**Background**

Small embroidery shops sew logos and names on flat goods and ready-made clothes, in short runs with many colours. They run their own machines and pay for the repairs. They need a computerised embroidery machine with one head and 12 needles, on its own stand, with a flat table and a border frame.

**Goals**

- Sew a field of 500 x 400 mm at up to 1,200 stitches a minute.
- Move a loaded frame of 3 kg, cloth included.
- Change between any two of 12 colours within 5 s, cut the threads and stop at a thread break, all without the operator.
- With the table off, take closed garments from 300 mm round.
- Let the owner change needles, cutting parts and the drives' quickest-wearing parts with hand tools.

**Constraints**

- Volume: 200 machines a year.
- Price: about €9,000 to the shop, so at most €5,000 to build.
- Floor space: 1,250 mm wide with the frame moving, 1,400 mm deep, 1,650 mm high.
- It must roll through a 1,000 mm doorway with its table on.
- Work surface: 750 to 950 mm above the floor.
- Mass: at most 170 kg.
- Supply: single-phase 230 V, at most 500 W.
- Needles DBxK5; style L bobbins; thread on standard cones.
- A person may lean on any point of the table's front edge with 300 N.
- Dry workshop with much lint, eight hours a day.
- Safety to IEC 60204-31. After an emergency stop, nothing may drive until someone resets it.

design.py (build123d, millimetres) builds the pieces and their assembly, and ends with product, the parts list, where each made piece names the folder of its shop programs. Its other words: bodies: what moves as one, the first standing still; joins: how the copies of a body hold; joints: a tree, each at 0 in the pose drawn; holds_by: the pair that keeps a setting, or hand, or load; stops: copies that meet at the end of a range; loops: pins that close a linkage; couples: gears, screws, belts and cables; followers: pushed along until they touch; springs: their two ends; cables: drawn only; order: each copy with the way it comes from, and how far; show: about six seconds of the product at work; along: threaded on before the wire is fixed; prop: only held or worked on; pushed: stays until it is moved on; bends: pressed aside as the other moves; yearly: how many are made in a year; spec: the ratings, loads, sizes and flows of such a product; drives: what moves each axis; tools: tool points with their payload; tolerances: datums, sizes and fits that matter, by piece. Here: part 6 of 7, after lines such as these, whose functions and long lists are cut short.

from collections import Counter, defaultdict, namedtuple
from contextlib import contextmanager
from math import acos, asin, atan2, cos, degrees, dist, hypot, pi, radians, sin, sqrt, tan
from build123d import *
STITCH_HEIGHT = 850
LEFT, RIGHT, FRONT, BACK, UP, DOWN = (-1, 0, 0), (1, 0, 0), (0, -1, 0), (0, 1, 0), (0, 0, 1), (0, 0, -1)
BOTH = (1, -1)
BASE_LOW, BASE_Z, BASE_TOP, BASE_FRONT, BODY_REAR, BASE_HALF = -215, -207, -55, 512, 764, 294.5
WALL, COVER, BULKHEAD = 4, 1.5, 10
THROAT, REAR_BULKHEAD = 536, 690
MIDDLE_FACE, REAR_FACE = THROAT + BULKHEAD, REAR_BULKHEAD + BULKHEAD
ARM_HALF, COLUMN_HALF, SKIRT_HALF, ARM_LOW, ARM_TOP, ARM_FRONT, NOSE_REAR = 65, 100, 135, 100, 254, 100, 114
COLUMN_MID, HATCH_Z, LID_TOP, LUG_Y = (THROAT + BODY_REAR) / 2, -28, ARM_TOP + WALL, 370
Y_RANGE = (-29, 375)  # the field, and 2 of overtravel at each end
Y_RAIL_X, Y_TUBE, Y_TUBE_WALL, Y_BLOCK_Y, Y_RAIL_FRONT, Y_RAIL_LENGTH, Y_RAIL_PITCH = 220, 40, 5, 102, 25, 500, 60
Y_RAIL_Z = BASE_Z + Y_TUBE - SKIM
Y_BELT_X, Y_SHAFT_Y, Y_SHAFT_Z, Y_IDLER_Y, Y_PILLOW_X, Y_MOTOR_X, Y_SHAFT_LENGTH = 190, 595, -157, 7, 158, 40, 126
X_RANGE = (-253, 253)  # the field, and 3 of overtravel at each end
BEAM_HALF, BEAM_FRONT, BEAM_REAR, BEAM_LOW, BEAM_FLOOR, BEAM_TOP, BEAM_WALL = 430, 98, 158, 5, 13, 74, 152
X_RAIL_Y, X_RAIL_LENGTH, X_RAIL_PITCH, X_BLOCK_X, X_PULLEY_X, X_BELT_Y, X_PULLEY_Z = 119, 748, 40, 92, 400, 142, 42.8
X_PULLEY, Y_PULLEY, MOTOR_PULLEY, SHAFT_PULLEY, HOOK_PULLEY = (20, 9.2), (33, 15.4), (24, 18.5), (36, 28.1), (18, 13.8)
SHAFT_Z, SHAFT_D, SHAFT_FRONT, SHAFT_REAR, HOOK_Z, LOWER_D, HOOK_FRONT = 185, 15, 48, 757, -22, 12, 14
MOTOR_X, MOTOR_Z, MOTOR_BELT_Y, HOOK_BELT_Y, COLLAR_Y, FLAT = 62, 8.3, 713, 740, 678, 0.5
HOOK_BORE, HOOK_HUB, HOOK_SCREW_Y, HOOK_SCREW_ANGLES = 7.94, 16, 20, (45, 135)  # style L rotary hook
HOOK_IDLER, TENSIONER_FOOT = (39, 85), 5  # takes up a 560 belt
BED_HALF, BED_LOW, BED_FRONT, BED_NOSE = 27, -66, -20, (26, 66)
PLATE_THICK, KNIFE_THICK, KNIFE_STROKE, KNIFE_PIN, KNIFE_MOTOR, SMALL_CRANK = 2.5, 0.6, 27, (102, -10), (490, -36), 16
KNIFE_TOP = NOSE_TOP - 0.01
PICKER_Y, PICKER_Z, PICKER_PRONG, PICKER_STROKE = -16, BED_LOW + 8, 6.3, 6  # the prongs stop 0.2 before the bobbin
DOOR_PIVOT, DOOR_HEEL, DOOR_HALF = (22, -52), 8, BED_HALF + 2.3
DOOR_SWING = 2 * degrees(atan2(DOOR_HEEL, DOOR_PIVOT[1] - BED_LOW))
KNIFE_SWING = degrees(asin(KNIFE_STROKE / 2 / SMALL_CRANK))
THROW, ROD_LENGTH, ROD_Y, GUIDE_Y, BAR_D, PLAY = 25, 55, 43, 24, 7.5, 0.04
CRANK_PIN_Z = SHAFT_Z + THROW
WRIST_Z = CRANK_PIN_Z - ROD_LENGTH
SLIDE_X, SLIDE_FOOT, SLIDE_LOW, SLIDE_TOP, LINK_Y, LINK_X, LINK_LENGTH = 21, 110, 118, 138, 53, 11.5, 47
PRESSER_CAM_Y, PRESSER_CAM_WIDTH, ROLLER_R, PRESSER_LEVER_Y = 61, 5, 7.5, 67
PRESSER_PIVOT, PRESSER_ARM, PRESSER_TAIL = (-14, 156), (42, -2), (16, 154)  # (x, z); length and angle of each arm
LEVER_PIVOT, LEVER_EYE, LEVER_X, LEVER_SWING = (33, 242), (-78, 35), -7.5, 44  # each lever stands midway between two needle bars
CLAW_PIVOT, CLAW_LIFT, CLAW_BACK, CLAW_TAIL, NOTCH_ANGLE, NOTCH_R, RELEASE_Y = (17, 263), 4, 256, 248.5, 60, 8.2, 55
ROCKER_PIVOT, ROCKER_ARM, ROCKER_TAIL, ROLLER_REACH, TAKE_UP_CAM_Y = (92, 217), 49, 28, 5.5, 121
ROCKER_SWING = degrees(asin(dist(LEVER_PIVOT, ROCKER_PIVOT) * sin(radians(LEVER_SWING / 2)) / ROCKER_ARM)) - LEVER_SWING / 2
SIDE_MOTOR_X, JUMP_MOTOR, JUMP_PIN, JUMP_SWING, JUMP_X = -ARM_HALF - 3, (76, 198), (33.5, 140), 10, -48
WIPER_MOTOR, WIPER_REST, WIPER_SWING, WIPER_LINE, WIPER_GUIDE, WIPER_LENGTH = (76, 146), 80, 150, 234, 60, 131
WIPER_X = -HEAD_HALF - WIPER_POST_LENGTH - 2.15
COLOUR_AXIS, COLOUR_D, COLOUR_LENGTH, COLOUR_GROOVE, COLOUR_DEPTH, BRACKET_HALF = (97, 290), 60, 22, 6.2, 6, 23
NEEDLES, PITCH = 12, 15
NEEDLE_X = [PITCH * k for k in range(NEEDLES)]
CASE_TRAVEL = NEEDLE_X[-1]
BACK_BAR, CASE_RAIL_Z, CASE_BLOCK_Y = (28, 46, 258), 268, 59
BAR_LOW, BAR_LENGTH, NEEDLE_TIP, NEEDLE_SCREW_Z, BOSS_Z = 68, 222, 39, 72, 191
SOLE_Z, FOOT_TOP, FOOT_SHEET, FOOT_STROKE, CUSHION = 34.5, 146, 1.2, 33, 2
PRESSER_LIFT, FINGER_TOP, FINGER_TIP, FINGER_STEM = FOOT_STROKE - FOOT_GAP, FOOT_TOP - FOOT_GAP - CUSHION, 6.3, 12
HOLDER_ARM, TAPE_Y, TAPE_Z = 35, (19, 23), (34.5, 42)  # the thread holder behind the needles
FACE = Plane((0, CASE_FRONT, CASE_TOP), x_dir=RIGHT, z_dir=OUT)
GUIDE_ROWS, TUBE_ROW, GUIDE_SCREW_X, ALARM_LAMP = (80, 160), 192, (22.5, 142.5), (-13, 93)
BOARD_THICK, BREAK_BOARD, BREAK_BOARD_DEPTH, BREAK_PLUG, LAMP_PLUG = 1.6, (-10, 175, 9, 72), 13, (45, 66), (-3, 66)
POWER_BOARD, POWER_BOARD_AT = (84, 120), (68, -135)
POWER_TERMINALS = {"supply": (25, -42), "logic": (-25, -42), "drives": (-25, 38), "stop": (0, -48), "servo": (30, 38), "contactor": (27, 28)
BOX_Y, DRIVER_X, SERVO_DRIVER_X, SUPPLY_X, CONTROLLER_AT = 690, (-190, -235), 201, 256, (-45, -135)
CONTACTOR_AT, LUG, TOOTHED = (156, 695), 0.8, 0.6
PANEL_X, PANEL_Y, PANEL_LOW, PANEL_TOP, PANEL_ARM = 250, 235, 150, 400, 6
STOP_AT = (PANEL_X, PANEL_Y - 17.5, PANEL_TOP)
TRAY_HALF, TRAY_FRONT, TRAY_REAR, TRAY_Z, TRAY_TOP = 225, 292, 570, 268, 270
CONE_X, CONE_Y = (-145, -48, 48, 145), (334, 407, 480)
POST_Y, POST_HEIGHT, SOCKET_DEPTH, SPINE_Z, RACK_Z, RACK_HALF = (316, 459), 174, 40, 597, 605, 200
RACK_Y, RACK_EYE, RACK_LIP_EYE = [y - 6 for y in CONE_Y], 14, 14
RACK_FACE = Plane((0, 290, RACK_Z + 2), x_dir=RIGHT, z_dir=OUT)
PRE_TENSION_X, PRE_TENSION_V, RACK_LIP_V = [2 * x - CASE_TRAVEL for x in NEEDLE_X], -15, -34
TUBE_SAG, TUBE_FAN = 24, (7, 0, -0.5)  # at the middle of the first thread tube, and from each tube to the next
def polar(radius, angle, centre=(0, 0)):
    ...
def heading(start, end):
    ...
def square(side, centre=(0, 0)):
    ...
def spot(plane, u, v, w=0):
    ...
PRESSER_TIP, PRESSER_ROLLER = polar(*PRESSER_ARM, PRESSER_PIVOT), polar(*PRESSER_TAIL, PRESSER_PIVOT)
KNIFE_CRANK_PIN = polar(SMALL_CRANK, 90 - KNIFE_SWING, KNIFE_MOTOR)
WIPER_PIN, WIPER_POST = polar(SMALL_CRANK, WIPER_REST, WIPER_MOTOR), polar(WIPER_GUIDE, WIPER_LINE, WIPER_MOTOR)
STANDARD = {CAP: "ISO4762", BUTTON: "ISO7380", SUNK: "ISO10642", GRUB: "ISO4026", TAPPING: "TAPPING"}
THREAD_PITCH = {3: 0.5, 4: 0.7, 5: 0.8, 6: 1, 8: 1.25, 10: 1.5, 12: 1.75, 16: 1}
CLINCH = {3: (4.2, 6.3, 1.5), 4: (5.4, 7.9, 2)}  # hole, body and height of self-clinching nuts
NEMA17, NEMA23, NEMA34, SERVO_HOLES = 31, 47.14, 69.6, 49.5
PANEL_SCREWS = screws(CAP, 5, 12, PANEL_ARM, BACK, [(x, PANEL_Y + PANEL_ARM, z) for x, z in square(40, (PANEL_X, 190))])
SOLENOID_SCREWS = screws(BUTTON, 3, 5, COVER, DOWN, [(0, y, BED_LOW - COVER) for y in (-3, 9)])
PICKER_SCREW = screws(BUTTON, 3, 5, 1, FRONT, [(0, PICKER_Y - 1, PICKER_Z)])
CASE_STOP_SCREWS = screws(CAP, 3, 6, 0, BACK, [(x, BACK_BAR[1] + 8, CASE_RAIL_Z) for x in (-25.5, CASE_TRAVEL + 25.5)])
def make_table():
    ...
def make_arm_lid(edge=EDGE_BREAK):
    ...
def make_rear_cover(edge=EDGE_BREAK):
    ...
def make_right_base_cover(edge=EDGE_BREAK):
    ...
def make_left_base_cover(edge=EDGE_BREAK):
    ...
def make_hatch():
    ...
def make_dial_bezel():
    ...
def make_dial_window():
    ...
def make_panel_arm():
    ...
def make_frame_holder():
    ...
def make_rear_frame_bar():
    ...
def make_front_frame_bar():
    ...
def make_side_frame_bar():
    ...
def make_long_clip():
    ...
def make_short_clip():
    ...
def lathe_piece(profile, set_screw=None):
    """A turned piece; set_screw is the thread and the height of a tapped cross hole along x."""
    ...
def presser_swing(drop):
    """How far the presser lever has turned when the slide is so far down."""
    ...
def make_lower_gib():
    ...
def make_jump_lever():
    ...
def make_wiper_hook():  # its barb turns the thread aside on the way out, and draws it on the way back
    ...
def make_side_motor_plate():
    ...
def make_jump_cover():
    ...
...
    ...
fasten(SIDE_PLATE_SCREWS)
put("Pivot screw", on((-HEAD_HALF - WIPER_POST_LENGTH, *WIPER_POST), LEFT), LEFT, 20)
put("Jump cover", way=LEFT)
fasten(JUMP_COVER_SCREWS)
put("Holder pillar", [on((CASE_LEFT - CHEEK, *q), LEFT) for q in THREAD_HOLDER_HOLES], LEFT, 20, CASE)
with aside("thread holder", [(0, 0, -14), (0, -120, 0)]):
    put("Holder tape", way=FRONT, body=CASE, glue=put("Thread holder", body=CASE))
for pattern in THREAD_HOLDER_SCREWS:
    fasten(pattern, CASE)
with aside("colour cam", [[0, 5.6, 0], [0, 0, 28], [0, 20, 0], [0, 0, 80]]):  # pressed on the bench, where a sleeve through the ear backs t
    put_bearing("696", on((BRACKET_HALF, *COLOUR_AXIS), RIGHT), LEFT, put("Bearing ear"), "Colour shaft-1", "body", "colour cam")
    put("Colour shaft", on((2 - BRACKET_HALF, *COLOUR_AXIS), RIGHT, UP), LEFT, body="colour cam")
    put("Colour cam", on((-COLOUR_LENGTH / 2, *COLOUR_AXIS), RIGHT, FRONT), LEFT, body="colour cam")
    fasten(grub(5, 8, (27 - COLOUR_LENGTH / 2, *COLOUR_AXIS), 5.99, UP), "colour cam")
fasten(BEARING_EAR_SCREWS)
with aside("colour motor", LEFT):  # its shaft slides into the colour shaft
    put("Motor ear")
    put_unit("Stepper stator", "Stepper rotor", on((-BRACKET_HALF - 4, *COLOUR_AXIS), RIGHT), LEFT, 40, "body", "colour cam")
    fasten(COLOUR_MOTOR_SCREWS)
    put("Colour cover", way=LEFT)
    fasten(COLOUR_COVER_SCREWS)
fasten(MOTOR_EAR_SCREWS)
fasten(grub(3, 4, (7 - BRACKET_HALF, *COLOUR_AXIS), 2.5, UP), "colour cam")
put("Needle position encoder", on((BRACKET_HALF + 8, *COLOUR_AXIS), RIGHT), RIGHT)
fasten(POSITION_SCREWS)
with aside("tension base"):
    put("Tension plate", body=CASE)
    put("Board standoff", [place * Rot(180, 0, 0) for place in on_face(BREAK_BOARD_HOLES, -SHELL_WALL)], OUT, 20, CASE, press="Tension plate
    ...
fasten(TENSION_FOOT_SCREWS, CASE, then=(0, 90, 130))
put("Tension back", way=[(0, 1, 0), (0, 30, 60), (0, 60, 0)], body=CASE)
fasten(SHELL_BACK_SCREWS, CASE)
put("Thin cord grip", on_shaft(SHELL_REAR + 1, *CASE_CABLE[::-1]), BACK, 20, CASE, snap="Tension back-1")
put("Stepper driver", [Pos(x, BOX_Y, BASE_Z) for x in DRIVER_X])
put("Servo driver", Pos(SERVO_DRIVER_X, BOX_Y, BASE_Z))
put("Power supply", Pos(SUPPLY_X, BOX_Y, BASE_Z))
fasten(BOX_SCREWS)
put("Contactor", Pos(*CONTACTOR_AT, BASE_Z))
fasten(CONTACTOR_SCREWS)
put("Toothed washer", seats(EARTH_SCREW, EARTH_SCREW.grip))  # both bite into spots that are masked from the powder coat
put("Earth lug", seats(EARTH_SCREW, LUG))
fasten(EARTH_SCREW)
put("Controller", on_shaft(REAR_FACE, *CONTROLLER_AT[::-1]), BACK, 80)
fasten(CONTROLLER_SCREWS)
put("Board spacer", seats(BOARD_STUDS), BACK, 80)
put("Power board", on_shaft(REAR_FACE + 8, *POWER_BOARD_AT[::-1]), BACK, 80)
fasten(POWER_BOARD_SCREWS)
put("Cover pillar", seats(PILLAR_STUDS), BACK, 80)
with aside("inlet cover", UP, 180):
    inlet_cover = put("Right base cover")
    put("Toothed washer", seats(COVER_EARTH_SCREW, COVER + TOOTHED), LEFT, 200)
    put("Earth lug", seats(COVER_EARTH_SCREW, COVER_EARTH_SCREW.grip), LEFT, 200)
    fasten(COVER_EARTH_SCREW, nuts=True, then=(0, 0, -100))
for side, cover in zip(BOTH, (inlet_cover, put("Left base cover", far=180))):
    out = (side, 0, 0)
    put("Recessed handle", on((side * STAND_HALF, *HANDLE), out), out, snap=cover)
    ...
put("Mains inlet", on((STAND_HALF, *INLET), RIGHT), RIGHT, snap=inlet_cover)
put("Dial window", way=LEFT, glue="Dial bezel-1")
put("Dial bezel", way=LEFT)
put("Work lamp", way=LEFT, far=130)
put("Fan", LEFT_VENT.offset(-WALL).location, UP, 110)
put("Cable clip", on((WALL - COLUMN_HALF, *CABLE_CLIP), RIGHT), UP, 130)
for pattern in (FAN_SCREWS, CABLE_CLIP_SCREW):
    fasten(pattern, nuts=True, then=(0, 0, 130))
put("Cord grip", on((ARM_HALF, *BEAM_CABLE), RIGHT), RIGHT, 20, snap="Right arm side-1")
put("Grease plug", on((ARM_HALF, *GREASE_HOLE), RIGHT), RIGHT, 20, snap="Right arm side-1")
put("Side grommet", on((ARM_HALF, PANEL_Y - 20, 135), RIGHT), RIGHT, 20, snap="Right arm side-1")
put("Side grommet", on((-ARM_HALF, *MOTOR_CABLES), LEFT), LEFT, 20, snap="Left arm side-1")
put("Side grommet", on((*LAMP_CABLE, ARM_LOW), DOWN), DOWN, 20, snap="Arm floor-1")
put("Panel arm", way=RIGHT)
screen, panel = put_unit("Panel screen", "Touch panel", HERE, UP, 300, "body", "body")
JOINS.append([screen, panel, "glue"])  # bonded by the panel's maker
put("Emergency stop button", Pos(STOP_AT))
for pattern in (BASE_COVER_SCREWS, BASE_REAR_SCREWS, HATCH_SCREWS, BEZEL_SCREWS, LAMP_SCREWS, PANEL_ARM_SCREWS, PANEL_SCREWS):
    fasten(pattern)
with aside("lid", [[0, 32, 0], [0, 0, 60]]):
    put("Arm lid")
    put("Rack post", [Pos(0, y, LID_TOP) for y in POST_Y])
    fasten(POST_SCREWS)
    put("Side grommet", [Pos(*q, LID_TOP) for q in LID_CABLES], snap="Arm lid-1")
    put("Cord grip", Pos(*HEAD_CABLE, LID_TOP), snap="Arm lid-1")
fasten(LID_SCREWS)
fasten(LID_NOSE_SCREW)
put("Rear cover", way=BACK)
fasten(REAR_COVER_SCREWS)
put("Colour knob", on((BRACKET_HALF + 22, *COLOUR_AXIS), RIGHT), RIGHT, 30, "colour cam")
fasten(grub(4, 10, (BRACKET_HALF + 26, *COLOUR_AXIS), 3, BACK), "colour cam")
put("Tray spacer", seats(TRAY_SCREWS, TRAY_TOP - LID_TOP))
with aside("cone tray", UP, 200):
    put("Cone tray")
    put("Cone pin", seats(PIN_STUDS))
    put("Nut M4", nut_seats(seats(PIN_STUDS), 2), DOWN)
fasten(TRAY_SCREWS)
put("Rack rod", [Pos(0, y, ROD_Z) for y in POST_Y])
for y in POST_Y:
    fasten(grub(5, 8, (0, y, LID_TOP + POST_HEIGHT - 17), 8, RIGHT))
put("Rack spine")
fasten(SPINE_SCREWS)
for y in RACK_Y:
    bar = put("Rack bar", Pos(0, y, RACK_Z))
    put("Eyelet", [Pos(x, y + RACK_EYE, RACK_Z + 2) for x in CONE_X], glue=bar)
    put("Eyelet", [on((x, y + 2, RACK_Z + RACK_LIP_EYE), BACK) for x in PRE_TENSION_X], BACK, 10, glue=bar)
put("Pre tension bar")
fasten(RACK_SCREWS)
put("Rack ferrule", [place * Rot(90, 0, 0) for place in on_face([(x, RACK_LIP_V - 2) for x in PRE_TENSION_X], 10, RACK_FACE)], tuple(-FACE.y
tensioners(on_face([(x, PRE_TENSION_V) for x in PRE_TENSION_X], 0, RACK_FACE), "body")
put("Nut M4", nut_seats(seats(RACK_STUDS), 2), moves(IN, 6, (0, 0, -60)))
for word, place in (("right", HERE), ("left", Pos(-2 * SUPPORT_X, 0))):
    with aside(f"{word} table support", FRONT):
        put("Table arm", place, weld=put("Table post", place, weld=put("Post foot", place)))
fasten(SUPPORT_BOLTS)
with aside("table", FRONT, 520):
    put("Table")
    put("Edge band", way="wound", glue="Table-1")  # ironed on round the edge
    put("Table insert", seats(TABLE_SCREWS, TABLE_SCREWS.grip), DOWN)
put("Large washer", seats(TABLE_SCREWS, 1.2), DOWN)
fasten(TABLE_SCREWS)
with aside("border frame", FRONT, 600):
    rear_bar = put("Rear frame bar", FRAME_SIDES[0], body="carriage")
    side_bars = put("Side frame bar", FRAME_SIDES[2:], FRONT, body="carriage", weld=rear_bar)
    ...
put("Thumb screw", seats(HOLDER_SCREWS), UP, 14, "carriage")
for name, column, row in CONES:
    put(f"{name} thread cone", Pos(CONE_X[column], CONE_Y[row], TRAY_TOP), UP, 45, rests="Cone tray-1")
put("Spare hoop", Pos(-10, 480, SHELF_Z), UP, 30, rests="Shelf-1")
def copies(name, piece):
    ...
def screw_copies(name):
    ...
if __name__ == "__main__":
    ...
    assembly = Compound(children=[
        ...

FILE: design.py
        *copies("Lifted claw spring", make_lifted_claw_spring()),  # Lifted claw spring
        *copies("Back bar", make_back_bar()),  # Back bar
        *copies("Dowel 6x20", dowel(6, 20)),  # Dowel 6x20
        *copies("Case rail block", rail_block((12, 8), 45.5, 27, 3, 13, 20, 3)),  # Case rail block
        *copies("Case rail", make_case_rail()),  # Case rail
        *copies("Lower gib", make_lower_gib()),  # Lower gib
        *copies("Faceplate", make_faceplate()),  # Faceplate
        *copies("Lower thread guide", make_lower_thread_guide()),  # Lower thread guide
        *copies("Middle thread guide", make_middle_thread_guide()),  # Middle thread guide
        *copies("Take up cover", make_take_up_cover()),  # Take up cover
        *copies("Check spring", make_check_spring()),  # Check spring
        *copies("Check sleeve", ring(8.1, 11, 10.5)),  # Check sleeve
        *copies("Short check sleeve", ring(8.1, 11, 6)),  # Short check sleeve
        *copies("Check guide", make_check_guide()),  # Check guide
        *copies("Check shaft", make_check_shaft()),  # Check shaft
        *copies("Top thread guide", make_top_thread_guide()),  # Top thread guide
        *copies("Eyelet", lathe_piece(EYELET)),  # Eyelet
        *copies("Holding spring", make_holding_spring()),  # Holding spring
        *copies("Holder pillar", hex_spacer(3, HOLDER_ARM, 5.5)),  # Holder pillar
        *copies("Thread holder", make_thread_holder()),  # Thread holder
        *copies("Holder tape", make_holder_tape()),  # Holder tape
        *copies("Side motor plate", make_side_motor_plate()),  # Side motor plate
        *copies("Jump lever", make_jump_lever()),  # Jump lever
        *copies("Dowel 4x40", dowel(4, 40)),  # Dowel 4x40
        *copies("Wiper hook", make_wiper_hook()),  # Wiper hook
        *copies("Jump cover", make_jump_cover()),  # Jump cover
        *copies("Motor ear", make_motor_ear()),  # Motor ear
        *copies("Colour cover", make_colour_cover()),  # Colour cover
        *copies("Colour shaft", make_colour_shaft()),  # Colour shaft
        *copies("Colour cam", make_colour_cam()),  # Colour cam
        *copies("Bearing ear", make_bearing_ear()),  # Bearing ear
        *copies("Bearing 696 outer ring", outer_ring("696")),  # Bearing 696 outer ring
        *copies("Bearing 696 inner ring", inner_ring("696")),  # Bearing 696 inner ring
        *copies("Needle position encoder", make_position_sensor()),  # Needle position encoder
        *copies("Tension plate", make_tension_plate()),  # Tension plate
        *copies("Board standoff", ring(3, 4.2, 10)),  # Board standoff
        *copies("Clinch nut M3", clinch_nut(3)),  # Clinch nut M3
        *copies("Clinch nut M4", clinch_nut(4)),  # Clinch nut M4
        *copies("Tension shell", make_tension_shell()),  # Tension shell
        *copies("Upper thread guide", make_upper_thread_guide()),  # Upper thread guide
        *copies("Tube bar", make_tube_bar()),  # Tube bar
        *copies("Tube ferrule", ferrule(1)),  # Tube ferrule
        *copies("Alarm lamp", make_alarm_lamp()),  # Alarm lamp
        *copies("Tension stud", make_tension_stud()),  # Tension stud
        *copies("Tension discs", lathe_piece(TENSION_DISCS)),  # Tension discs
        *copies("Tension spring", make_tension_spring()),  # Tension spring
        *copies("Tension knob", make_tension_knob()),  # Tension knob
        *copies("Sensing wheel", make_sensing_wheel()),  # Sensing wheel
        *copies("Ring magnet", ring(4, 8, 3)),  # Ring magnet
        *copies("Push on clip", ring(4, 9.8, 0.3)),  # Push on clip
        *copies("Thread break board", make_thread_break_board()),  # Thread break board
        *copies("Tension back", make_tension_back()),  # Tension back
        *copies("Thin cord grip", grommet(1, 7)),  # Thin cord grip
        *copies("Stepper driver", drive_box(34, 76)),  # Stepper driver
        *copies("Servo driver", drive_box(45, 130)),  # Servo driver
        *copies("Power supply", drive_box(48, 125)),  # Power supply
        *copies("Contactor", make_contactor()),  # Contactor
        *copies("Toothed washer", ring(5.3, 10, TOOTHED)),  # Toothed washer
        *copies("Earth lug", ring(5.3, 10, LUG)),  # Earth lug
        *copies("Controller", drive_box(120, 35)),  # Controller
        *copies("Board spacer", hex_spacer(3, 8, 5.5)),  # Board spacer
        *copies("Power board", make_power_board()),  # Power board
        *copies("Cover pillar", hex_spacer(4, BODY_REAR - REAR_FACE, 8)),  # Cover pillar
        *copies("Right base cover", make_right_base_cover()),  # Right base cover
        *copies("Nut M4", nut(4)),  # Nut M4
        *copies("Nut M5", nut(5)),  # Nut M5
        *copies("Left base cover", make_left_base_cover()),  # Left base cover
        *copies("Recessed handle", panel_insert(112, 34, 6, 15, True)),  # Recessed handle
        *copies("Blanking plug", lathe_piece(BLANKING_PLUG)),  # Blanking plug
        *copies("Hatch", make_hatch()),  # Hatch
        *copies("Hatch knob", lathe_piece(HATCH_KNOB)),  # Hatch knob
        *copies("Mains inlet", panel_insert(48, 28, 2, 30)),  # Mains inlet
        *copies("Dial window", make_dial_window()),  # Dial window
        *copies("Dial bezel", make_dial_bezel()),  # Dial bezel
        *copies("Work lamp", make_work_lamp()),  # Work lamp
        *copies("Fan", make_fan()),  # Fan
        *copies("Cable clip", make_cable_clip()),  # Cable clip
        *copies("Cord grip", grommet(WALL, 7)),  # Cord grip
        *copies("Grease plug", lathe_piece(GREASE_PLUG)),  # Grease plug
        *copies("Side grommet", grommet(WALL)),  # Side grommet
        *copies("Panel arm", make_panel_arm()),  # Panel arm
        *copies("Panel screen", make_panel_screen()),  # Panel screen
        *copies("Touch panel", make_touch_panel()),  # Touch panel
        *copies("Emergency stop button", lathe_piece(STOP_BUTTON)),  # Emergency stop button
        *copies("Arm lid", make_arm_lid()),  # Arm lid
        *copies("Rack post", make_rack_post()),  # Rack post
        *copies("Rear cover", make_rear_cover()),  # Rear cover
        *copies("Colour knob", lathe_piece(COLOUR_KNOB, (4, 4))),  # Colour knob
        *copies("Tray spacer", ring(5.5, 16, TRAY_Z - LID_TOP)),  # Tray spacer
        *copies("Cone tray", make_cone_tray()),  # Cone tray
        *copies("Cone pin", make_cone_pin()),  # Cone pin
        *copies("Rack rod", make_rack_rod()),  # Rack rod
        *copies("Rack spine", make_rack_spine()),  # Rack spine
        *copies("Rack bar", make_rack_bar()),  # Rack bar
        *copies("Pre tension bar", make_pre_tension_bar()),  # Pre tension bar
        *copies("Rack ferrule", ferrule(2)),  # Rack ferrule
        *copies("Table", make_table()),  # Table
        *copies("Edge band", make_edge_band()),  # Edge band
        *copies("Table insert", lathe_piece(TABLE_INSERT)),  # Table insert
        *copies("Rear frame bar", make_rear_frame_bar()),  # Rear frame bar
        *copies("Side frame bar", make_side_frame_bar()),  # Side frame bar
        *copies("Front frame bar", make_front_frame_bar()),  # Front frame bar
        *copies("Frame holder", make_frame_holder()),  # Frame holder
        *copies("Thumb screw", lathe_piece(THUMB_SCREW)),  # Thumb screw
        *copies("Cloth", make_cloth()),  # Cloth
        *copies("Long clip", make_long_clip()),  # Long clip
        *copies("Short clip", make_short_clip()),  # Short clip
        *copies("Olive thread cone", thread_cone(21, 15, 136)),  # Olive thread cone
        *copies("Pink thread cone", thread_cone(20, 16, 118)),  # Pink thread cone
        *copies("Beige thread cone", thread_cone(25, 23, 118)),  # Beige thread cone
        *copies("Lime thread cone", thread_cone(25, 23, 118)),  # Lime thread cone
        *copies("Tan thread cone", thread_cone(25, 23, 118)),  # Tan thread cone
        *copies("Black thread cone", thread_cone(25, 23, 118)),  # Black thread cone
        *copies("Spare hoop", make_spare_hoop()),  # Spare hoop
        *screw_copies("Button screw M3x5"),  # Button screw M3x5
        *screw_copies("Button screw M3x5, locking patch"),  # Button screw M3x5, locking patch
        *screw_copies("Button screw M3x6"),  # Button screw M3x6
        *screw_copies("Button screw M3x6, locking patch"),  # Button screw M3x6, locking patch
        *screw_copies("Button screw M3x8"),  # Button screw M3x8
        *screw_copies("Button screw M3x8, locking patch"),  # Button screw M3x8, locking patch
        *screw_copies("Button screw M3x10"),  # Button screw M3x10
        *screw_copies("Button screw M3x10, locking patch"),  # Button screw M3x10, locking patch
        *screw_copies("Button screw M3x20"),  # Button screw M3x20
        *screw_copies("Button screw M3x20, locking patch"),  # Button screw M3x20, locking patch
        *screw_copies("Button screw M4x6"),  # Button screw M4x6
        *screw_copies("Button screw M4x8"),  # Button screw M4x8
        *screw_copies("Button screw M4x10"),  # Button screw M4x10
        *screw_copies("Button screw M4x10, locking patch"),  # Button screw M4x10, locking patch
        *screw_copies("Button screw M4x12"),  # Button screw M4x12
        *screw_copies("Button screw M4x20"),  # Button screw M4x20
        *screw_copies("Button screw M4x35"),  # Button screw M4x35
        *screw_copies("Button screw M5x8"),  # Button screw M5x8
        *screw_copies("Button screw M5x10"),  # Button screw M5x10
        *screw_copies("Button screw M5x25"),  # Button screw M5x25
        *screw_copies("Button screw M6x16"),  # Button screw M6x16
        *screw_copies("Button screw M8x16"),  # Button screw M8x16
        *screw_copies("Button screw M8x90"),  # Button screw M8x90
        *screw_copies("Cap screw M3x6, locking patch"),  # Cap screw M3x6, locking patch
        *screw_copies("Cap screw M3x10, locking patch"),  # Cap screw M3x10, locking patch
        *screw_copies("Cap screw M3x12"),  # Cap screw M3x12
        *screw_copies("Cap screw M3x12, locking patch"),  # Cap screw M3x12, locking patch
        *screw_copies("Cap screw M3x16"),  # Cap screw M3x16
        *screw_copies("Cap screw M3x25, locking patch"),  # Cap screw M3x25, locking patch
        *screw_copies("Cap screw M3x30, locking patch"),  # Cap screw M3x30, locking patch
        *screw_copies("Cap screw M4x8, locking patch"),  # Cap screw M4x8, locking patch
        *screw_copies("Cap screw M4x10"),  # Cap screw M4x10
        *screw_copies("Cap screw M4x10, locking patch"),  # Cap screw M4x10, locking patch
        *screw_copies("Cap screw M4x12"),  # Cap screw M4x12
        *screw_copies("Cap screw M4x12, locking patch"),  # Cap screw M4x12, locking patch
        *screw_copies("Cap screw M4x14, locking patch"),  # Cap screw M4x14, locking patch
        *screw_copies("Cap screw M4x16"),  # Cap screw M4x16
        *screw_copies("Cap screw M4x20, locking patch"),  # Cap screw M4x20, locking patch
        *screw_copies("Cap screw M4x30"),  # Cap screw M4x30
        *screw_copies("Cap screw M4x35"),  # Cap screw M4x35
        *screw_copies("Cap screw M5x12"),  # Cap screw M5x12
        *screw_copies("Cap screw M5x16, locking patch"),  # Cap screw M5x16, locking patch
        *screw_copies("Cap screw M5x20"),  # Cap screw M5x20
        *screw_copies("Cap screw M5x50"),  # Cap screw M5x50
        *screw_copies("Cap screw M6x20"),  # Cap screw M6x20
        *screw_copies("Cap screw M6x25"),  # Cap screw M6x25
        *screw_copies("Cap screw M8x20"),  # Cap screw M8x20
        *screw_copies("Cap screw M10x100"),  # Cap screw M10x100
        *screw_copies("Countersunk screw M3x6, locking patch"),  # Countersunk screw M3x6, locking patch
        *screw_copies("Countersunk screw M3x8"),  # Countersunk screw M3x8
        *screw_copies("Countersunk screw M3x8, locking patch"),  # Countersunk screw M3x8, locking patch
        *screw_copies("Countersunk screw M3x16"),  # Countersunk screw M3x16
        *screw_copies("Set screw M3x4, locking patch"),  # Set screw M3x4, locking patch
        *screw_copies("Set screw M4x4, locking patch"),  # Set screw M4x4, locking patch
        *screw_copies("Set screw M4x5, locking patch"),  # Set screw M4x5, locking patch
        *screw_copies("Set screw M4x6, locking patch"),  # Set screw M4x6, locking patch
        *screw_copies("Set screw M4x10, locking patch"),  # Set screw M4x10, locking patch
        *screw_copies("Set screw M5x6, locking patch"),  # Set screw M5x6, locking patch
        *screw_copies("Set screw M5x8, locking patch"),  # Set screw M5x8, locking patch
        *screw_copies("Set screw M6x6, locking patch"),  # Set screw M6x6, locking patch
        *screw_copies("Tapping screw 2.9x13"),  # Tapping screw 2.9x13
    ])


def floor_point(x, y, z):
    return [x, y, z + STITCH_HEIGHT]


def made(material, finish, *names, **more):
    return {name: {"folder": name.lower().replace(" ", "_"), "material": material, "finish": finish, **more} for name in names}


def bought(name, sold_as, finish, material, grams, *threads, **more):
    return {name: {"bought": sold_as, "finish": finish, "material": material, "grams": grams, **({"threads": list(threads)} if threads else {}), **more}}


def thread(d, start, end, male=False):
    return {"male": male, "d": d, "pitch": THREAD_PITCH[d], "from": start, "to": end}


def threads_on_square(side, d, start, end):
    return [thread(d, (*q, start), (*q, end)) for q in square(side)]


def threads_for(pattern, depth):
    return [thread(pattern.d, *(tuple(Vector(q) - Vector(w) * s) for s in (pattern.grip, pattern.grip + depth))) for q, w in pattern.seats]


def hub_thread(hole, hub):
    return thread(4, (hub / 2, 0, 13), (hole / 2, 0, 13))


def joint(name, kind, on_body, moves, at, axis, span=None):
    return {"name": name, "type": kind, "on": on_body, "moves": moves, "at": floor_point(*at), "axis": axis, **({"range": span} if span else {})}


def cable(d, finish, *points, body="body"):
    """A cable through the points; a name among them is the body that the following ones lie on."""
    stations = []
    for point in points:
        if isinstance(point, str):
            body = point
        else:
            stations.append((body, Vector(point)))
    legs = [b - a for (_, a), (_, b) in zip(stations, stations[1:])]
    ways = [(a + b).normalized() for a, b in zip([legs[0], *legs], [*legs, legs[-1]])]
    return {"d": d, "finish": finish, "through": [[name, floor_point(*point), tuple(way)] for (name, point), way in zip(stations, ways)]}


def thread_tube(k):  # its bow is the slack for the needle case's whole travel
    start, end = Vector(spot(RACK_FACE, PRE_TENSION_X[k], RACK_LIP_V - 12, 10)), Vector(spot(FACE, NEEDLE_X[k], TUBE_ROW + 12, 9))
    bow = Vector(DOWN) * TUBE_SAG + Vector(TUBE_FAN) * k
    middle = (start + end) / 2 + bow
    stations = ("body", start, middle - start + bow), (CASE, middle, end - start), (CASE, end, Vector(end.X - middle.X, end.Y - middle.Y))
    return {"d": 4, "finish": "#e6ece8 plastic", "through": [[name, floor_point(*point), tuple(way.normalized())] for name, point, way in stations]}


def port(k, row=0):
    """The kth socket on top of the controller, and the lead's first straight."""
    x, y, z = CONTROLLER_AT[0] - 50 + 7 * k, REAR_FACE + 15 + 12 * row, CONTROLLER_AT[1] + 58
    return (x, y, z), (x, y, z + 8)


def up_the_arm(k, lane, end=240):
    """From the controller up the column, through both bulkheads, and along the arm's floor."""
    x, y, _ = port(k)[0]
    return *port(k), (x, y, 55), (x, REAR_BULKHEAD, 100), (lane, THROAT + 30, 128), (lane, THROAT - 20, 127), (lane, 400, 113), (lane, end, 112)


def through_the_base(k, aside):
    return *port(k, 1), (-70 + aside, REAR_FACE + 5, -48), (-70 + aside, REAR_BULKHEAD - 12, -48)


def terminal(name):
    """A connector of the power board, and the lead's first straight."""
    x, z = POWER_BOARD_AT[0] + POWER_TERMINALS[name][0], POWER_BOARD_AT[1] - POWER_TERMINALS[name][1]
    return (x, REAR_FACE + 8 + BOARD_THICK, z), (x, REAR_FACE + 22, z)


def upper_thread(name, column, row):  # drawn from its cone to the rack only
    x, y = CONE_X[column], CONE_Y[row]
    return cable(0.4, f"{THREAD_COLOURS[name]} plastic", (x, y + 12, TRAY_TOP + 110), (x, y + 8, RACK_Z - 2), (x, y + 8, RACK_Z + 4), (PRE_TENSION_X[3 * column + row], y - 3, RACK_Z + RACK_LIP_EYE))


THREAD_COLOURS = {"Olive": "#7a6f2c", "Pink": "#c0577a", "Beige": "#bfb4a4", "Lime": "#9cc24a", "Tan": "#94795c", "Black": "#141414"}
GREEN, WHITE, CREAM, BLACK = "#9fb2a5 paint", "#ecece8 paint", "#dddbc8 paint", "#15171c paint"
STEEL, ZINC, ALUMINIUM, SHEATH = "steel", "zinc steel", "aluminium", "black rubber"
S235, DC01, AL6061, AL6063, SS304 = "mild steel S235", "steel DC01", "aluminium 6061-T6", "aluminium 6063-T6", "stainless steel 304"
MAIN_MOTOR = "AC servo motor 60 mm, 400 W, 1.27 N m, 3000 rpm, with encoder"
Y_MOTOR = "stepper motor NEMA 34, 4.5 N m, 4 A, two shaft ends of 12"
X_MOTOR = "stepper motor NEMA 23, 1.9 N m, 2.8 A, shaft 8 x 33"
SMALL_MOTOR = "stepper motor NEMA 17, 0.45 N m, 1.2 A, D shaft 5 x 19, with magnetic encoder"

Y_GUIDE, X_GUIDE, CASE_GUIDE = "profile rail HGR15 x 500 with block HGH15CA", "profile rail MGN15 x 748 with blocks MGN15H", "profile rail MGN12 x 229, tapped for end stops, with block MGN12H"
HOOK_UNIT, SOLENOID, CASTOR = "rotary hook for style L bobbins, bore 7.94", "pull solenoid 24 V 6 W, 3 N, stroke 6, with spring return", "swivel castor 42"
PANEL = "touch panel 10 inch, 24 V 8 W, with USB, start, stop and reset keys, and a socket for the emergency stop"

product = {
    "name": "Single-head embroidery machine, 12 needles, 500 x 400",
    "yearly": 200,
    "pieces": {
        **made(S235, GREEN, "Stand leg", "Lower rail", "Upper rail", "Cross rail", "Table post", "Table arm", "Base plate", "Front tie", "Right side tube", "Left side tube",
               "Column front", "Column rear", "Column skirt", "Right arm side", "Left arm side", "Arm floor", "Nose plate", "Bed channel", "Y motor plate", "Arm lid",
               "Panel arm", "Post foot", "Lid lug", "Throat gusset", "Belt guard", "Right beam bracket", "Left beam bracket"),
        **made(DC01, GREEN, "Shelf", "Rear cover", "Right base cover", "Left base cover", "Right rail cover", "Left rail cover", "Hatch", "Bed cover", "Hook door", "Cone tray"),
        **made(DC01, WHITE, "Faceplate", "Tension back", "Beam end cap"),
        **made(DC01, CREAM, "Case cheek", "Motor ear", "Tube bar"),
        **made(DC01, BLACK, "Side motor plate"),
        **made(DC01, ZINC, "Knife rod", "Guide strip", "Zero disc", "Rack bar", "Pre tension bar", "Thread holder"),
        **made("aluminium 5052-H32", ALUMINIUM, "Tension plate"),
        **made(DC01, "blackened steel", "Wiper hook"),
        **made(SS304, "stainless steel", "Dial bezel", "Lower thread guide", "Middle thread guide", "Top thread guide", "Upper thread guide", "Picker", "Check guide"),
        **made("stainless spring steel 301", "stainless steel", "Check spring", "Thread catcher", flexible=True),
        **made("stainless steel 420", "stainless steel", "Needle plate", "Presser foot", "Take up lever", "Lever claw"),
        **made("tool steel O1", STEEL, "Fixed knife", "Moving knife"),
        **made("spring steel", STEEL, "Claw spring", "Lifted claw spring", "Bar spring", "Foot spring", "Presser spring", "Driver spring", "Tension spring"),
        **made("hardened shaft steel", STEEL, "Main shaft", "Hook shaft", "Y shaft"),
        **made("bearing steel 100Cr6", STEEL, "Needle bar", "Guide shaft", "Wrist pin", "Take up roller", "Roller pin"),
        **made("alloy steel 42CrMo4", STEEL, "Take up cam", "Presser cam", "Take up rocker", "Crank", "Colour cam"),
        **made("free-cutting steel 11SMnPb30", STEEL, "Adapter bush", "Take up shaft", "Colour shaft", "Main bearing cup", "Hook bearing cup", "Hook finger", "Knife carrier",
               "Check shaft", "Idler slide"),
        **made("free-cutting steel 11SMnPb30", "blackened steel", "Needle clamp", "Bar boss", "Presser guide"),
        **made("free-cutting steel 11SMnPb30", ZINC, "Tension stud", threads=[thread(4, (0, 0, -1.1), (0, 0, -7), True), thread(4, (0, 0, 24), (0, 0, 12), True)]),
        **made("free-cutting steel 11SMnPb30", ZINC, "Cone pin", threads=[thread(4, (0, 0, -1.1), (0, 0, -7), True)]),
        **made(AL6061, ALUMINIUM, "Pillow block", "Idler block", "Belt clamp", "Carriage plate", "Frame holder", "Bed nose", "Small crank", "Jump lever", "Rail bracket", "Bearing ear",
               "Back bar", "Rack post", "Rack rod", "Rack spine", "Belt tensioner"),
        **made(AL6061, BLACK, "Head housing", "Degree dial"),
        **made(AL6061, WHITE, "Needle case"),
        **made("aluminium 7075-T6", ALUMINIUM, "Connecting rod", "Driver carrier", "Presser slide", "Presser lever", "Presser link"),
        **made(AL6063, ALUMINIUM, "X beam", "Beam cover", "Rear frame bar", "Front frame bar", "Side frame bar"),
        **made("brass C360", "brass", "Lower gib", "Release cam", "Foot guide"),
        **made("phosphor bronze", "bronze", "Guide bush"),
        **made("felt", "felt", "Oil felt"),
        **made("plywood", "#efecd9 paint", "Table"),
        **made("PVC", "#8d8ad0 plastic", "Long clip", "Short clip", flexible=True),
        **made("acetal (POM)", "white plastic", "Bar guide", "Take up hub", "Sensing wheel"),
        **made("phenolic laminate", "#7a4a22 plastic", "Needle driver"),
        **made("ABS", "black plastic", "Tension knob", threads=[thread(4, (0, 0, 3), (0, 0, 12))]),
        **made("ABS", "#ecece8 plastic", "Tension shell", "Take up cover"),
        **made("PA12", GREEN, "Jump cover", "X motor cover"),
        **made("PA12", CREAM, "Colour cover"),
        **made("acrylic", "clear", "Dial window"),
        **made("rubber NBR", "black rubber", "Presser buffer"),
        **made("FR4", "green plastic", "Thread break board", "Power board"),
        **made("alloy steel 42CrMo4", STEEL, "Lever pin"),
        **made(S235, GREEN, "Base girder"),
        **{name: {"bought": f"{STANDARD[s.kind]} {thread_size(s)}"} for name, s in SCREW_KINDS.items()},
        **{f"Nut M{d}": {"bought": f"ISO4032 M{d}"} for d in NUTS},
        **{name: {"bought": f"ISO2338 {name.split()[-1]}"} for name in PLACES if name.startswith("Dowel")},
        **{f"Bearing {size} {part} ring": {"bought": f"BEARING {size}"} for size in BEARINGS for part in ("inner", "outer")},
        **bought("Bearing NA4902 outer ring", "needle bearing NA4902", STEEL, STEEL, 22),
        **bought("Bearing NA4902 inner ring", "needle bearing NA4902", STEEL, STEEL, 13),
        "E-clip": {"bought": "DIN6799 5"},
        "Wave washer": {"bought": "DIN137 M4"},
        **{f"Clinch nut M{d}": {"bought": f"CLINCH M{d}"} for d in CLINCH},
        "Washer M4": {"bought": "ISO7089 M4"},
        "Presser roller": {"bought": "BEARING 696"},
        "Board standoff": {"bought": "STANDOFF M3x10"},
        **bought("Levelling foot", "levelling foot 70, M12 x 128", "chrome", STEEL, 330, thread(12, (0, 0, 160), (0, 0, 32), True)),
        **bought("Castor fork", CASTOR, "blackened steel", STEEL, 170),
        **bought("Castor wheel", CASTOR, "black plastic", "PA6", 35),
        **bought("Rubber pad", "machine mount pad 40 x 10", SHEATH, "rubber NR", 15),
        **bought("Buffer", "end stop bush 15 x 12", "black plastic", "PA6", 3),
        **bought("Main motor stator", MAIN_MOTOR, BLACK, STEEL, 1000),
        **bought("Main motor rotor", MAIN_MOTOR, STEEL, STEEL, 400),
        **bought("Y motor stator", Y_MOTOR, BLACK, STEEL, 1600),
        **bought("Y motor rotor", Y_MOTOR, STEEL, STEEL, 700),
        **bought("X motor stator", X_MOTOR, BLACK, STEEL, 780),
        **bought("X motor rotor", X_MOTOR, STEEL, STEEL, 270),
        **bought("Stepper stator", SMALL_MOTOR, BLACK, STEEL, 220, *threads_on_square(NEMA17, 3, 0, -5.4)),
        **bought("Stepper rotor", SMALL_MOTOR, STEEL, STEEL, 65),
        **bought("Picker solenoid", SOLENOID, ZINC, STEEL, 28, *threads_for(SOLENOID_SCREWS, 4.6)),
        **bought("Picker plunger", SOLENOID, STEEL, STEEL, 5, *threads_for(PICKER_SCREW, 6)),
        **bought("Y rail", Y_GUIDE, STEEL, STEEL, 725),
        **bought("Y rail block", Y_GUIDE, STEEL, STEEL, 180, *threads_on_square(26, 4, 28, 23)),
        **bought("X rail", X_GUIDE, STEEL, STEEL, 803),
        **bought("X rail block", X_GUIDE, STEEL, STEEL, 92, *threads_on_square(25, 3, 16, 12)),
        **bought("Case rail", CASE_GUIDE, STEEL, STEEL, 150, *[thread(3, (q[0], 0, 0), (q[0], 0, 8)) for q, _ in CASE_STOP_SCREWS.seats]),
        **bought("Case rail block", CASE_GUIDE, STEEL, STEEL, 54, *threads_on_square(20, 3, 13, 9)),
        **bought("Shaft coupling", "rigid sleeve coupling 12 x 12", STEEL, STEEL, 125, *[thread(5, (14, 0, z), (6, 0, z)) for z in (7, 25)]),
        **bought("Y pulley", "toothed pulley HTD 3M, 33 teeth, bore 12", ALUMINIUM, ALUMINIUM, 38, hub_thread(12, 24)),
        **bought("X pulley", "toothed pulley HTD 3M, 20 teeth, bore 8", ALUMINIUM, ALUMINIUM, 15, hub_thread(8, 18)),
        **bought("Motor pulley", "toothed pulley HTD 5M, 24 teeth, bore 14", ALUMINIUM, ALUMINIUM, 52, hub_thread(14, 27)),
        **bought("Shaft pulley", "toothed pulley HTD 5M, 36 teeth, bore 15", ALUMINIUM, ALUMINIUM, 118, hub_thread(15, 28)),
        **bought("Hook pulley", "toothed pulley HTD 5M, 18 teeth, bore 12", ALUMINIUM, ALUMINIUM, 30, hub_thread(12, 24)),
        **bought("Y idler", "idler pulley HTD 3M, 33 teeth, on two HK0808", ALUMINIUM, ALUMINIUM, 38),
        **bought("X idler", "idler pulley HTD 3M, 20 teeth, on two HK0808", ALUMINIUM, ALUMINIUM, 14),
        **bought("Hook idler", "idler pulley HTD 5M, 18 teeth, on two HK0808", ALUMINIUM, ALUMINIUM, 28),
        **bought("Idler axle", "shoulder screw ISO 7379 8 x 20, M6, locking patch", "blackened steel", STEEL, 15, thread(6, (0, 0, 0), (0, 0, -11), True)),
        **bought("Pivot screw", "shoulder screw 4 x 2.3, M3, locking patch", STEEL, STEEL, 1, thread(3, (0, 0, 0), (0, 0, -5), True)),
        **bought("Y belt", "toothed belt HTD 3M, 15 wide, cut to 1275 and joined under its clamp", SHEATH, "rubber CR", 45),
        **bought("X belt", "toothed belt HTD 3M, 15 wide, cut to 1659 and joined under its clamp", SHEATH, "rubber CR", 60),
        **bought("Motor belt", "toothed belt HTD 5M, 15 wide, 525 long", SHEATH, "rubber CR", 30),
        **bought("Hook belt", "toothed belt HTD 5M, 15 wide, 560 long", SHEATH, "rubber CR", 31),
        **bought("Rotary hook", HOOK_UNIT, "chrome", STEEL, 45, *[thread(4, *[(*polar(d / 2, -a), HOOK_SCREW_Y) for d in (HOOK_HUB, HOOK_BORE)]) for a in HOOK_SCREW_ANGLES]),
        **bought("Hook basket", HOOK_UNIT, "chrome", STEEL, 15),
        **bought("Bobbin case", "bobbin case style L with spring latch clip", "chrome", STEEL, 10),
        **bought("Bobbin", "bobbin style L, wound", "white plastic", ALUMINIUM, 3),
        **bought("Needle", "needle DBxK5 75/11", "chrome", STEEL, 0.3),
        **bought("Bar cushion", "rubber washer 7.2 x 10.5 x 2", SHEATH, "rubber NBR", 0.1),
        **bought("Rod bush", "sintered bronze bush 6 x 9 x 6", "bronze", "sintered bronze", 1.5),
        **bought("Rocker bush", "sintered bronze bush 6 x 9 x 8, sized to 6.03 by the fitting mandrel", "bronze", "sintered bronze", 2),
        **bought("Lever bush", "sintered bronze bush 8 x 12 x 16, sized to 8.03 by the fitting mandrel", "bronze", "sintered bronze", 7),
        **bought("Needle cage", "needle roller cage K 4 x 7 x 7, greased", STEEL, STEEL, 0.6),
        **bought("Oil wick", "round felt wick 3 x 6", "#e8e4d4 paint", "felt", 0.02),
        **bought("Roller sleeve", "spacer sleeve 4.1 x 8 x 2", STEEL, STEEL, 0.6),
        **bought("Knife plunger", "smooth spring ball plunger 4 x 5, 4 N", STEEL, STEEL, 0.4),
        **bought("Bar screw, locking patch", "flanged button screw ISO 7380-2 M4 x 8, locking patch", "blackened steel", STEEL, 1.4, thread(4, (0, 0, 0), (0, 0, -8), True)),
        **bought("Thumb screw", "knurled thumb screw DIN 464 M5 x 12", "blackened steel", STEEL, 16, thread(5, (0, 0, 0), (0, 0, -12), True)),
        **bought("Eyelet", "flanged ceramic thread eyelet 2 x 4 x 3", "white plastic", "ceramic", 0.15),
        **bought("Lever eyelet", "ceramic thread ring 2 x 4 x 2.4", "white plastic", "ceramic", 0.07),
        **bought("Holding spring", "close-wound thread holding spring 4 x 0.5 with two eyes, 185 long, stretched to 198", "stainless steel", SS304, 6),
        **bought("Holder tape", "self-adhesive hook and loop tape 7.5 x 195", "black rubber", "fabric", 1.5),
        **bought("Wiper post", "hexagon spacer M3 x 8, 7 across", ZINC, STEEL, 2.6, thread(3, (0, 0, 0), (0, 0, -6), True), thread(3, (0, 0, 8), (0, 0, 2))),
        **bought("Holder pillar", "hexagon spacer M3 x 35", ZINC, STEEL, 7, thread(3, (0, 0, 0), (0, 0, -6), True), thread(3, (0, 0, 35), (0, 0, 25))),
        **bought("Tension discs", "pair of thread tension discs 20", "chrome", STEEL, 3),
        **bought("Ring magnet", "ring magnet 8 x 4 x 3, magnetised across", "nickel", STEEL, 0.9),
        **bought("Tube ferrule", "snap-in ferrule for 4 mm thread tube and a 1 mm wall", "white plastic", "PA6", 0.5),
        **bought("Rack ferrule", "snap-in ferrule for 4 mm thread tube and a 2 mm wall", "white plastic", "PA6", 0.5),
        **bought("Push on clip", "push-on retaining clip for a 4 mm stud", "stainless steel", SS304, 0.2),
        **bought("Rivet nut", "flush blind rivet nut M6 x 14", ZINC, STEEL, 3.5, thread(6, (0, 0, 14), (0, 0, 0))),
        **bought("Large washer", "washer DIN 9021 5.3 x 15 x 1.2", ZINC, STEEL, 1.4),
        **bought("Square nut", "square nut DIN 557 M5", ZINC, STEEL, 1.3, thread(5, (0, 0, 0), (0, 0, 4))),
        **bought("Shaft collar", "set collar DIN 705 A12", "blackened steel", STEEL, 24, thread(6, (11, 0, 6), (6, 0, 6))),
        **bought("Short hook sleeve", "spacer sleeve 12 x 16 x 4", STEEL, STEEL, 3),
        **bought("Long hook sleeve", "spacer sleeve 12 x 16 x 41", STEEL, STEEL, 28),
        **bought("Colour knob", "knob 28 with a brass bush for a 6 mm shaft", "black plastic", "ABS", 10, thread(4, (13.5, 0, 4), (3, 0, 4))),
        **bought("Hatch knob", "knob 14, M3", "chrome", "brass", 10, thread(3, (0, 0, 0), (0, 0, -5), True)),
        **bought("Cover pillar", "hexagon spacer M4 x 64", ZINC, STEEL, 26, thread(4, (0, 0, 0), (0, 0, -8), True), thread(4, (0, 0, 64), (0, 0, 54))),
        **bought("Board spacer", "hexagon spacer M3 x 8", "brass", "brass", 1.5, thread(3, (0, 0, 0), (0, 0, -6), True), thread(3, (0, 0, 8), (0, 0, 2))),
        **bought("Short crush sleeve", "spacer sleeve 11 x 16 x 64", ZINC, STEEL, 53),
        **bought("Long crush sleeve", "spacer sleeve 11 x 16 x 66", ZINC, STEEL, 55),
        **bought("Short shaft sleeve", "spacer sleeve 15 x 20 x 7", STEEL, STEEL, 7),
        **bought("Long shaft sleeve", "spacer sleeve 15 x 20 x 21", STEEL, STEEL, 22),
        **bought("End sleeve", "spacer sleeve 8 x 15 x 13.5", "white plastic", "PA6", 1.9),
        **bought("Long end sleeve", "spacer sleeve 8 x 15 x 16.5", "white plastic", "PA6", 2.3),
        **bought("Claw sleeve", "spacer sleeve 8 x 12 x 12.9", "white plastic", "acetal (POM)", 1.1),
        **bought("Check sleeve", "spacer sleeve 8.1 x 11 x 10.5", "black plastic", "PA6", 0.5),
        **bought("Short check sleeve", "spacer sleeve 8.1 x 11 x 6", "black plastic", "PA6", 0.3),
        **bought("Tray spacer", "spacer sleeve 5.5 x 16 x 10", ALUMINIUM, ALUMINIUM, 5),
        **bought("Guide spacer", "spacer sleeve 3.2 x 8 x 2", ALUMINIUM, ALUMINIUM, 0.2),
        **bought("Table insert", "screw-in insert for wood M5 x 10", ZINC, STEEL, 3, thread(5, (0, 0, 0), (0, 0, -10)), {"male": True, "d": 9, "pitch": -2.5, "from": (0, 0, 0), "to": (0, 0, -10)}),
        **bought("Edge band", "ABS edge band 15 x 1", "#2a2a28 plastic", "ABS", 42, flexible=True),
        **bought("Recessed handle", "snap-in recessed handle 120 x 42", "#14308c plastic", "ABS", 25),
        **bought("Blanking plug", "blanking plug 20", "white plastic", "LDPE", 2),
        **bought("Thin cord grip", "strain relief grommet 16 for 7 mm cable and a 1 mm wall", SHEATH, "rubber EPDM", 1),
        **bought("Beam cord grip", "strain relief grommet 16 for 7 mm cable and a 2 mm wall", SHEATH, "rubber EPDM", 1.3),
        **bought("Cord grip", "strain relief grommet 16 for 7 mm cable and a 4 mm wall", SHEATH, "rubber EPDM", 1.8),
        **bought("Side grommet", "grommet 16 for a 4 mm wall", SHEATH, "rubber EPDM", 1),
        **bought("Grease plug", "blind grommet 16 for a 4 mm wall", SHEATH, "rubber NBR", 2),
        **bought("Mains inlet", "snap-in mains inlet IEC C14 with switch, filter and 6.3 A fuse, 250 V", "black plastic", "PA6 V0", 70),
        **bought("Earth lug", "earth ring terminal M5", "tin", "copper", 0.4),
        **bought("Toothed washer", "serrated lock washer DIN 6798 A 5.3", ZINC, STEEL, 0.3),
        **bought("Contactor", "contactor, 4 poles, 230 V 25 A, coil 24 V 4 W, on a mounting rail", "#c8c8c4 plastic", "PA6 V0", 270),
        **bought("Power supply", "enclosed power supply 100-240 V to 24 V 10 A", ALUMINIUM, ALUMINIUM, 1000),
        **bought("Servo driver", "servo driver 100-240 V 400 W", "dark grey paint", ALUMINIUM, 900),
        **bought("Stepper driver", "microstepping driver 24 V 5.6 A", BLACK, ALUMINIUM, 290),
        **bought("Controller", "embroidery controller 24 V 10 W with CAN, and with four stepper outputs and a solenoid output on a 24 V feed of their own", ZINC, STEEL, 650),
        **bought("Home switch", "inductive home switch 24 V", "yellow plastic", "PBT-GF30", 8),
        **bought("Zero sensor", "slotted photo sensor 5 V", "black plastic", "PC", 5),
        **bought("Needle position encoder", "multi-turn magnetic encoder 5 V, hollow shaft 6", "#1c2a70 plastic", "PBT-GF30", 20),
        **bought("Alarm lamp", "LED indicator 5 V 0.1 W, self-adhesive", "#14246e plastic", "PC", 2),
        **bought("Work lamp", "LED light bar 24 V 3 W", "white plastic", ALUMINIUM, 30),
        **bought("Fan", "fan 80 x 80 x 25, 24 V 2 W", "black plastic", "PBT-GF30", 85),
        **bought("Cable clip", "P-clip for 3 mm cable, M4", "black plastic", "PA6", 0.4),
        **bought("Touch panel", PANEL, "white plastic", "ABS", 950, *threads_for(PANEL_SCREWS, 9), thread(16, STOP_AT, (*STOP_AT[:2], PANEL_TOP - 27))),
        **bought("Panel screen", PANEL, "black plastic", "glass", 70),
        **bought("Emergency stop button", "emergency stop button M16 x 1, latching, 24 V 3 A", "red plastic", "PA6", 40, thread(16, (0, 0, 0), (0, 0, -25), True)),
        **bought("Cloth", "cotton cloth 760 x 660", "#f1f2f5 paint", "fabric", 120, prop=True),
        **bought("Spare hoop", "tubular hoop 300 x 360", "#127a34 plastic", "ABS", 250, prop=True),
        **{f"{name} thread cone": {"bought": f"cone of embroidery thread, {name.lower()}", "finish": f"{colour} plastic", "material": "PP", "grams": 130, "prop": True}
           for name, colour in THREAD_COLOURS.items()},
    },
    "bodies": dict(BODIES),
    "joins": JOINS,
    "joints": [
        joint("y", "slide", "body", "beam", (Y_RAIL_X, Y_BLOCK_Y, Y_RAIL_Z + 10), BACK, Y_RANGE),
        joint("x", "slide", "beam", "carriage", (0, X_RAIL_Y, BEAM_FLOOR + 7), RIGHT, X_RANGE),
        joint("y shaft", "hinge", "body", "y shaft", (0, Y_SHAFT_Y, Y_SHAFT_Z), RIGHT),
        *[joint(f"{word} y idler", "hinge", "body", f"{word} y idler", (side * Y_BELT_X, Y_IDLER_Y, Y_SHAFT_Z), RIGHT) for side, word in zip(BOTH, ("right", "left"))],
        joint("x pulley", "hinge", "beam", "x pulley", (X_PULLEY_X, X_BELT_Y, X_PULLEY_Z), BACK),
        joint("x idler", "hinge", "beam", "x idler", (-X_PULLEY_X, X_BELT_Y, X_PULLEY_Z), BACK),
        joint("main shaft", "hinge", "body", "main shaft", (0, ARM_FRONT, SHAFT_Z), FRONT),
        joint("motor rotor", "hinge", "body", "motor rotor", (MOTOR_X, REAR_BULKHEAD, MOTOR_Z), FRONT),
        joint("hook", "hinge", "body", "hook", (0, BED_NOSE[0], HOOK_Z), FRONT),
        joint("hook idler", "hinge", "body", "hook idler", (HOOK_IDLER[0], HOOK_BELT_Y, HOOK_IDLER[1]), FRONT),
        joint("rod", "hinge", "main shaft", "rod", (0, ROD_Y, CRANK_PIN_Z), BACK),
        joint("driver carrier", "slide", "body", "driver carrier", (0, GUIDE_Y, WRIST_Z), UP),
        joint("driver", "hinge", "driver carrier", "driver", (0, GUIDE_Y, BOSS_Z), UP, (0, 33)),

        joint("jump", "hinge", "body", "jump lever", (SIDE_MOTOR_X, *JUMP_MOTOR), LEFT, (0, JUMP_SWING)),
        joint("presser lever", "hinge", "body", "presser lever", (PRESSER_PIVOT[0], PRESSER_LEVER_Y + 8, PRESSER_PIVOT[1]), BACK, (0, presser_swing(PRESSER_LIFT))),
        joint("presser link", "hinge", "presser lever", "presser link", (PRESSER_TIP[0], LINK_Y, PRESSER_TIP[1]), BACK, (-66, 0)),
        joint("presser slide", "slide", "body", "presser slide", (SLIDE_X, GUIDE_Y, SLIDE_LOW), UP, (-PRESSER_LIFT, 0)),
        joint("rocker", "hinge", "body", "rocker", (LEVER_X, *ROCKER_PIVOT), LEFT, (0, 2 * ROCKER_SWING)),
        joint("needle case", "slide", "body", CASE, (0, BACK_BAR[1] + 5, CASE_RAIL_Z), LEFT, (0, CASE_TRAVEL)),
        joint("colour cam", "hinge", "body", "colour cam", (0, *COLOUR_AXIS), RIGHT),
        joint("needle bar", "slide", CASE, "needle bar", (0, 0, BOSS_Z), UP, (-2 * THROW - 0.3, 0.3)),
        joint("presser foot", "slide", CASE, "presser foot", (0, 0, FOOT_TOP), UP, (-FOOT_STROKE - 0.5, 0.5)),
        joint("take-up", "hinge", CASE, "take-up", (LEVER_X, *LEVER_PIVOT), RIGHT, (0, LEVER_SWING)),
        *[joint(claw, "hinge", CASE, claw, (x + LEVER_X, *CLAW_PIVOT), RIGHT, (0, CLAW_LIFT) if x else (-CLAW_LIFT, 0)) for claw, x in zip(CLAWS, NEEDLE_X)],
        joint("wiper crank", "hinge", "body", "wiper crank", (SIDE_MOTOR_X, *WIPER_MOTOR), RIGHT, (0, WIPER_SWING)),
        joint("wiper", "hinge", "wiper crank", "wiper", (WIPER_X + 1, *WIPER_PIN), RIGHT),
        joint("knife crank", "hinge", "body", "knife crank", (BED_HALF, *KNIFE_MOTOR), RIGHT, (0, 2 * KNIFE_SWING)),
        joint("knife rod", "hinge", "knife crank", "knife rod", (11, *KNIFE_CRANK_PIN), RIGHT),
        joint("knife", "slide", "body", "knife", (0, 46, KNIFE_TOP), FRONT),
        {**joint("hook door", "hinge", "body", "hook door", (0, *DOOR_PIVOT), RIGHT, (0, DOOR_SWING)), "holds_by": ["Wave washer-1", "Hook door-1"]},
        joint("picker", "slide", "hook door", "picker", (0, 0, PICKER_Z), BACK, (0, PICKER_STROKE)),
    ],
    "stops": [
        *[{"joint": "y", "at": at, "between": ["Y rail block-1", f"Buffer-{k}"]} for at, k in zip(Y_RANGE, (1, 2))],
        *[{"joint": "x", "at": at, "between": [f"X rail block-{k}", f"Buffer-{k + 4}"]} for at, k in zip(X_RANGE, (2, 1))],
        *[{"joint": "needle case", "at": at, "between": [stop, "Case rail block-1"]} for at, stop in zip((0, CASE_TRAVEL), CASE_STOPS)],
        *[{"joint": "hook door", "at": at, "between": ["Hook door-1", "Bed channel-1"]} for at in (0, DOOR_SWING)],
        *[{"joint": "picker", "at": at, "between": ["Picker plunger-1", "Picker solenoid-1"]} for at in (0, PICKER_STROKE)],
    ],
    "loops": [
        {"between": ["rod", "driver carrier"], "at": floor_point(0, ROD_Y, WRIST_Z), "axis": BACK},
        {"between": ["knife rod", "knife"], "at": floor_point(11, *KNIFE_PIN), "axis": RIGHT},
        {"between": ["wiper", "body"], "at": floor_point(WIPER_X + 1, *WIPER_POST), "axis": RIGHT, "type": "slot", "along": (0, *polar(1, heading(WIPER_PIN, WIPER_POST)))},
    ],
    "couples": [
        {"follows": "motor rotor", "drive": "main shaft", "between": ["Motor pulley-1", "Shaft pulley-1"], "belt": "Motor belt-1", "ratio": SHAFT_PULLEY[0] / MOTOR_PULLEY[0]},
        {"follows": "hook", "drive": "main shaft", "between": ["Hook pulley-1", "Shaft pulley-2"], "belt": "Hook belt-1", "ratio": SHAFT_PULLEY[0] / HOOK_PULLEY[0]},
        {"follows": "hook idler", "drive": "hook", "between": ["Hook idler-1", "Hook pulley-1"], "belt": "Hook belt-1"},
        # A belt axis is named by its pulley and its clamp, between which the belt runs straight
        {"follows": "y shaft", "drive": "y", "between": ["Y pulley-1", "Belt clamp-1"], "belt": "Y belt-1", "ratio": -360 / (3 * Y_PULLEY[0])},
        *[{"follows": f"{word} y idler", "drive": "y shaft", "between": [f"Y idler-{k}", f"Y pulley-{k}"], "belt": f"Y belt-{k}"} for k, word in ((1, "right"), (2, "left"))],
        {"follows": "x pulley", "drive": "x", "between": ["X pulley-1", "Belt clamp-3"], "belt": "X belt-1", "ratio": -360 / (3 * X_PULLEY[0])},
        {"follows": "x idler", "drive": "x pulley", "between": ["X idler-1", "X pulley-1"], "belt": "X belt-1"},
        {"follows": "colour cam", "drive": "needle case", "between": ["Colour cam-1", COLOUR_PINS[0]], "ratio": 360 / PITCH},  # the groove takes the twelve pins in turn
    ],
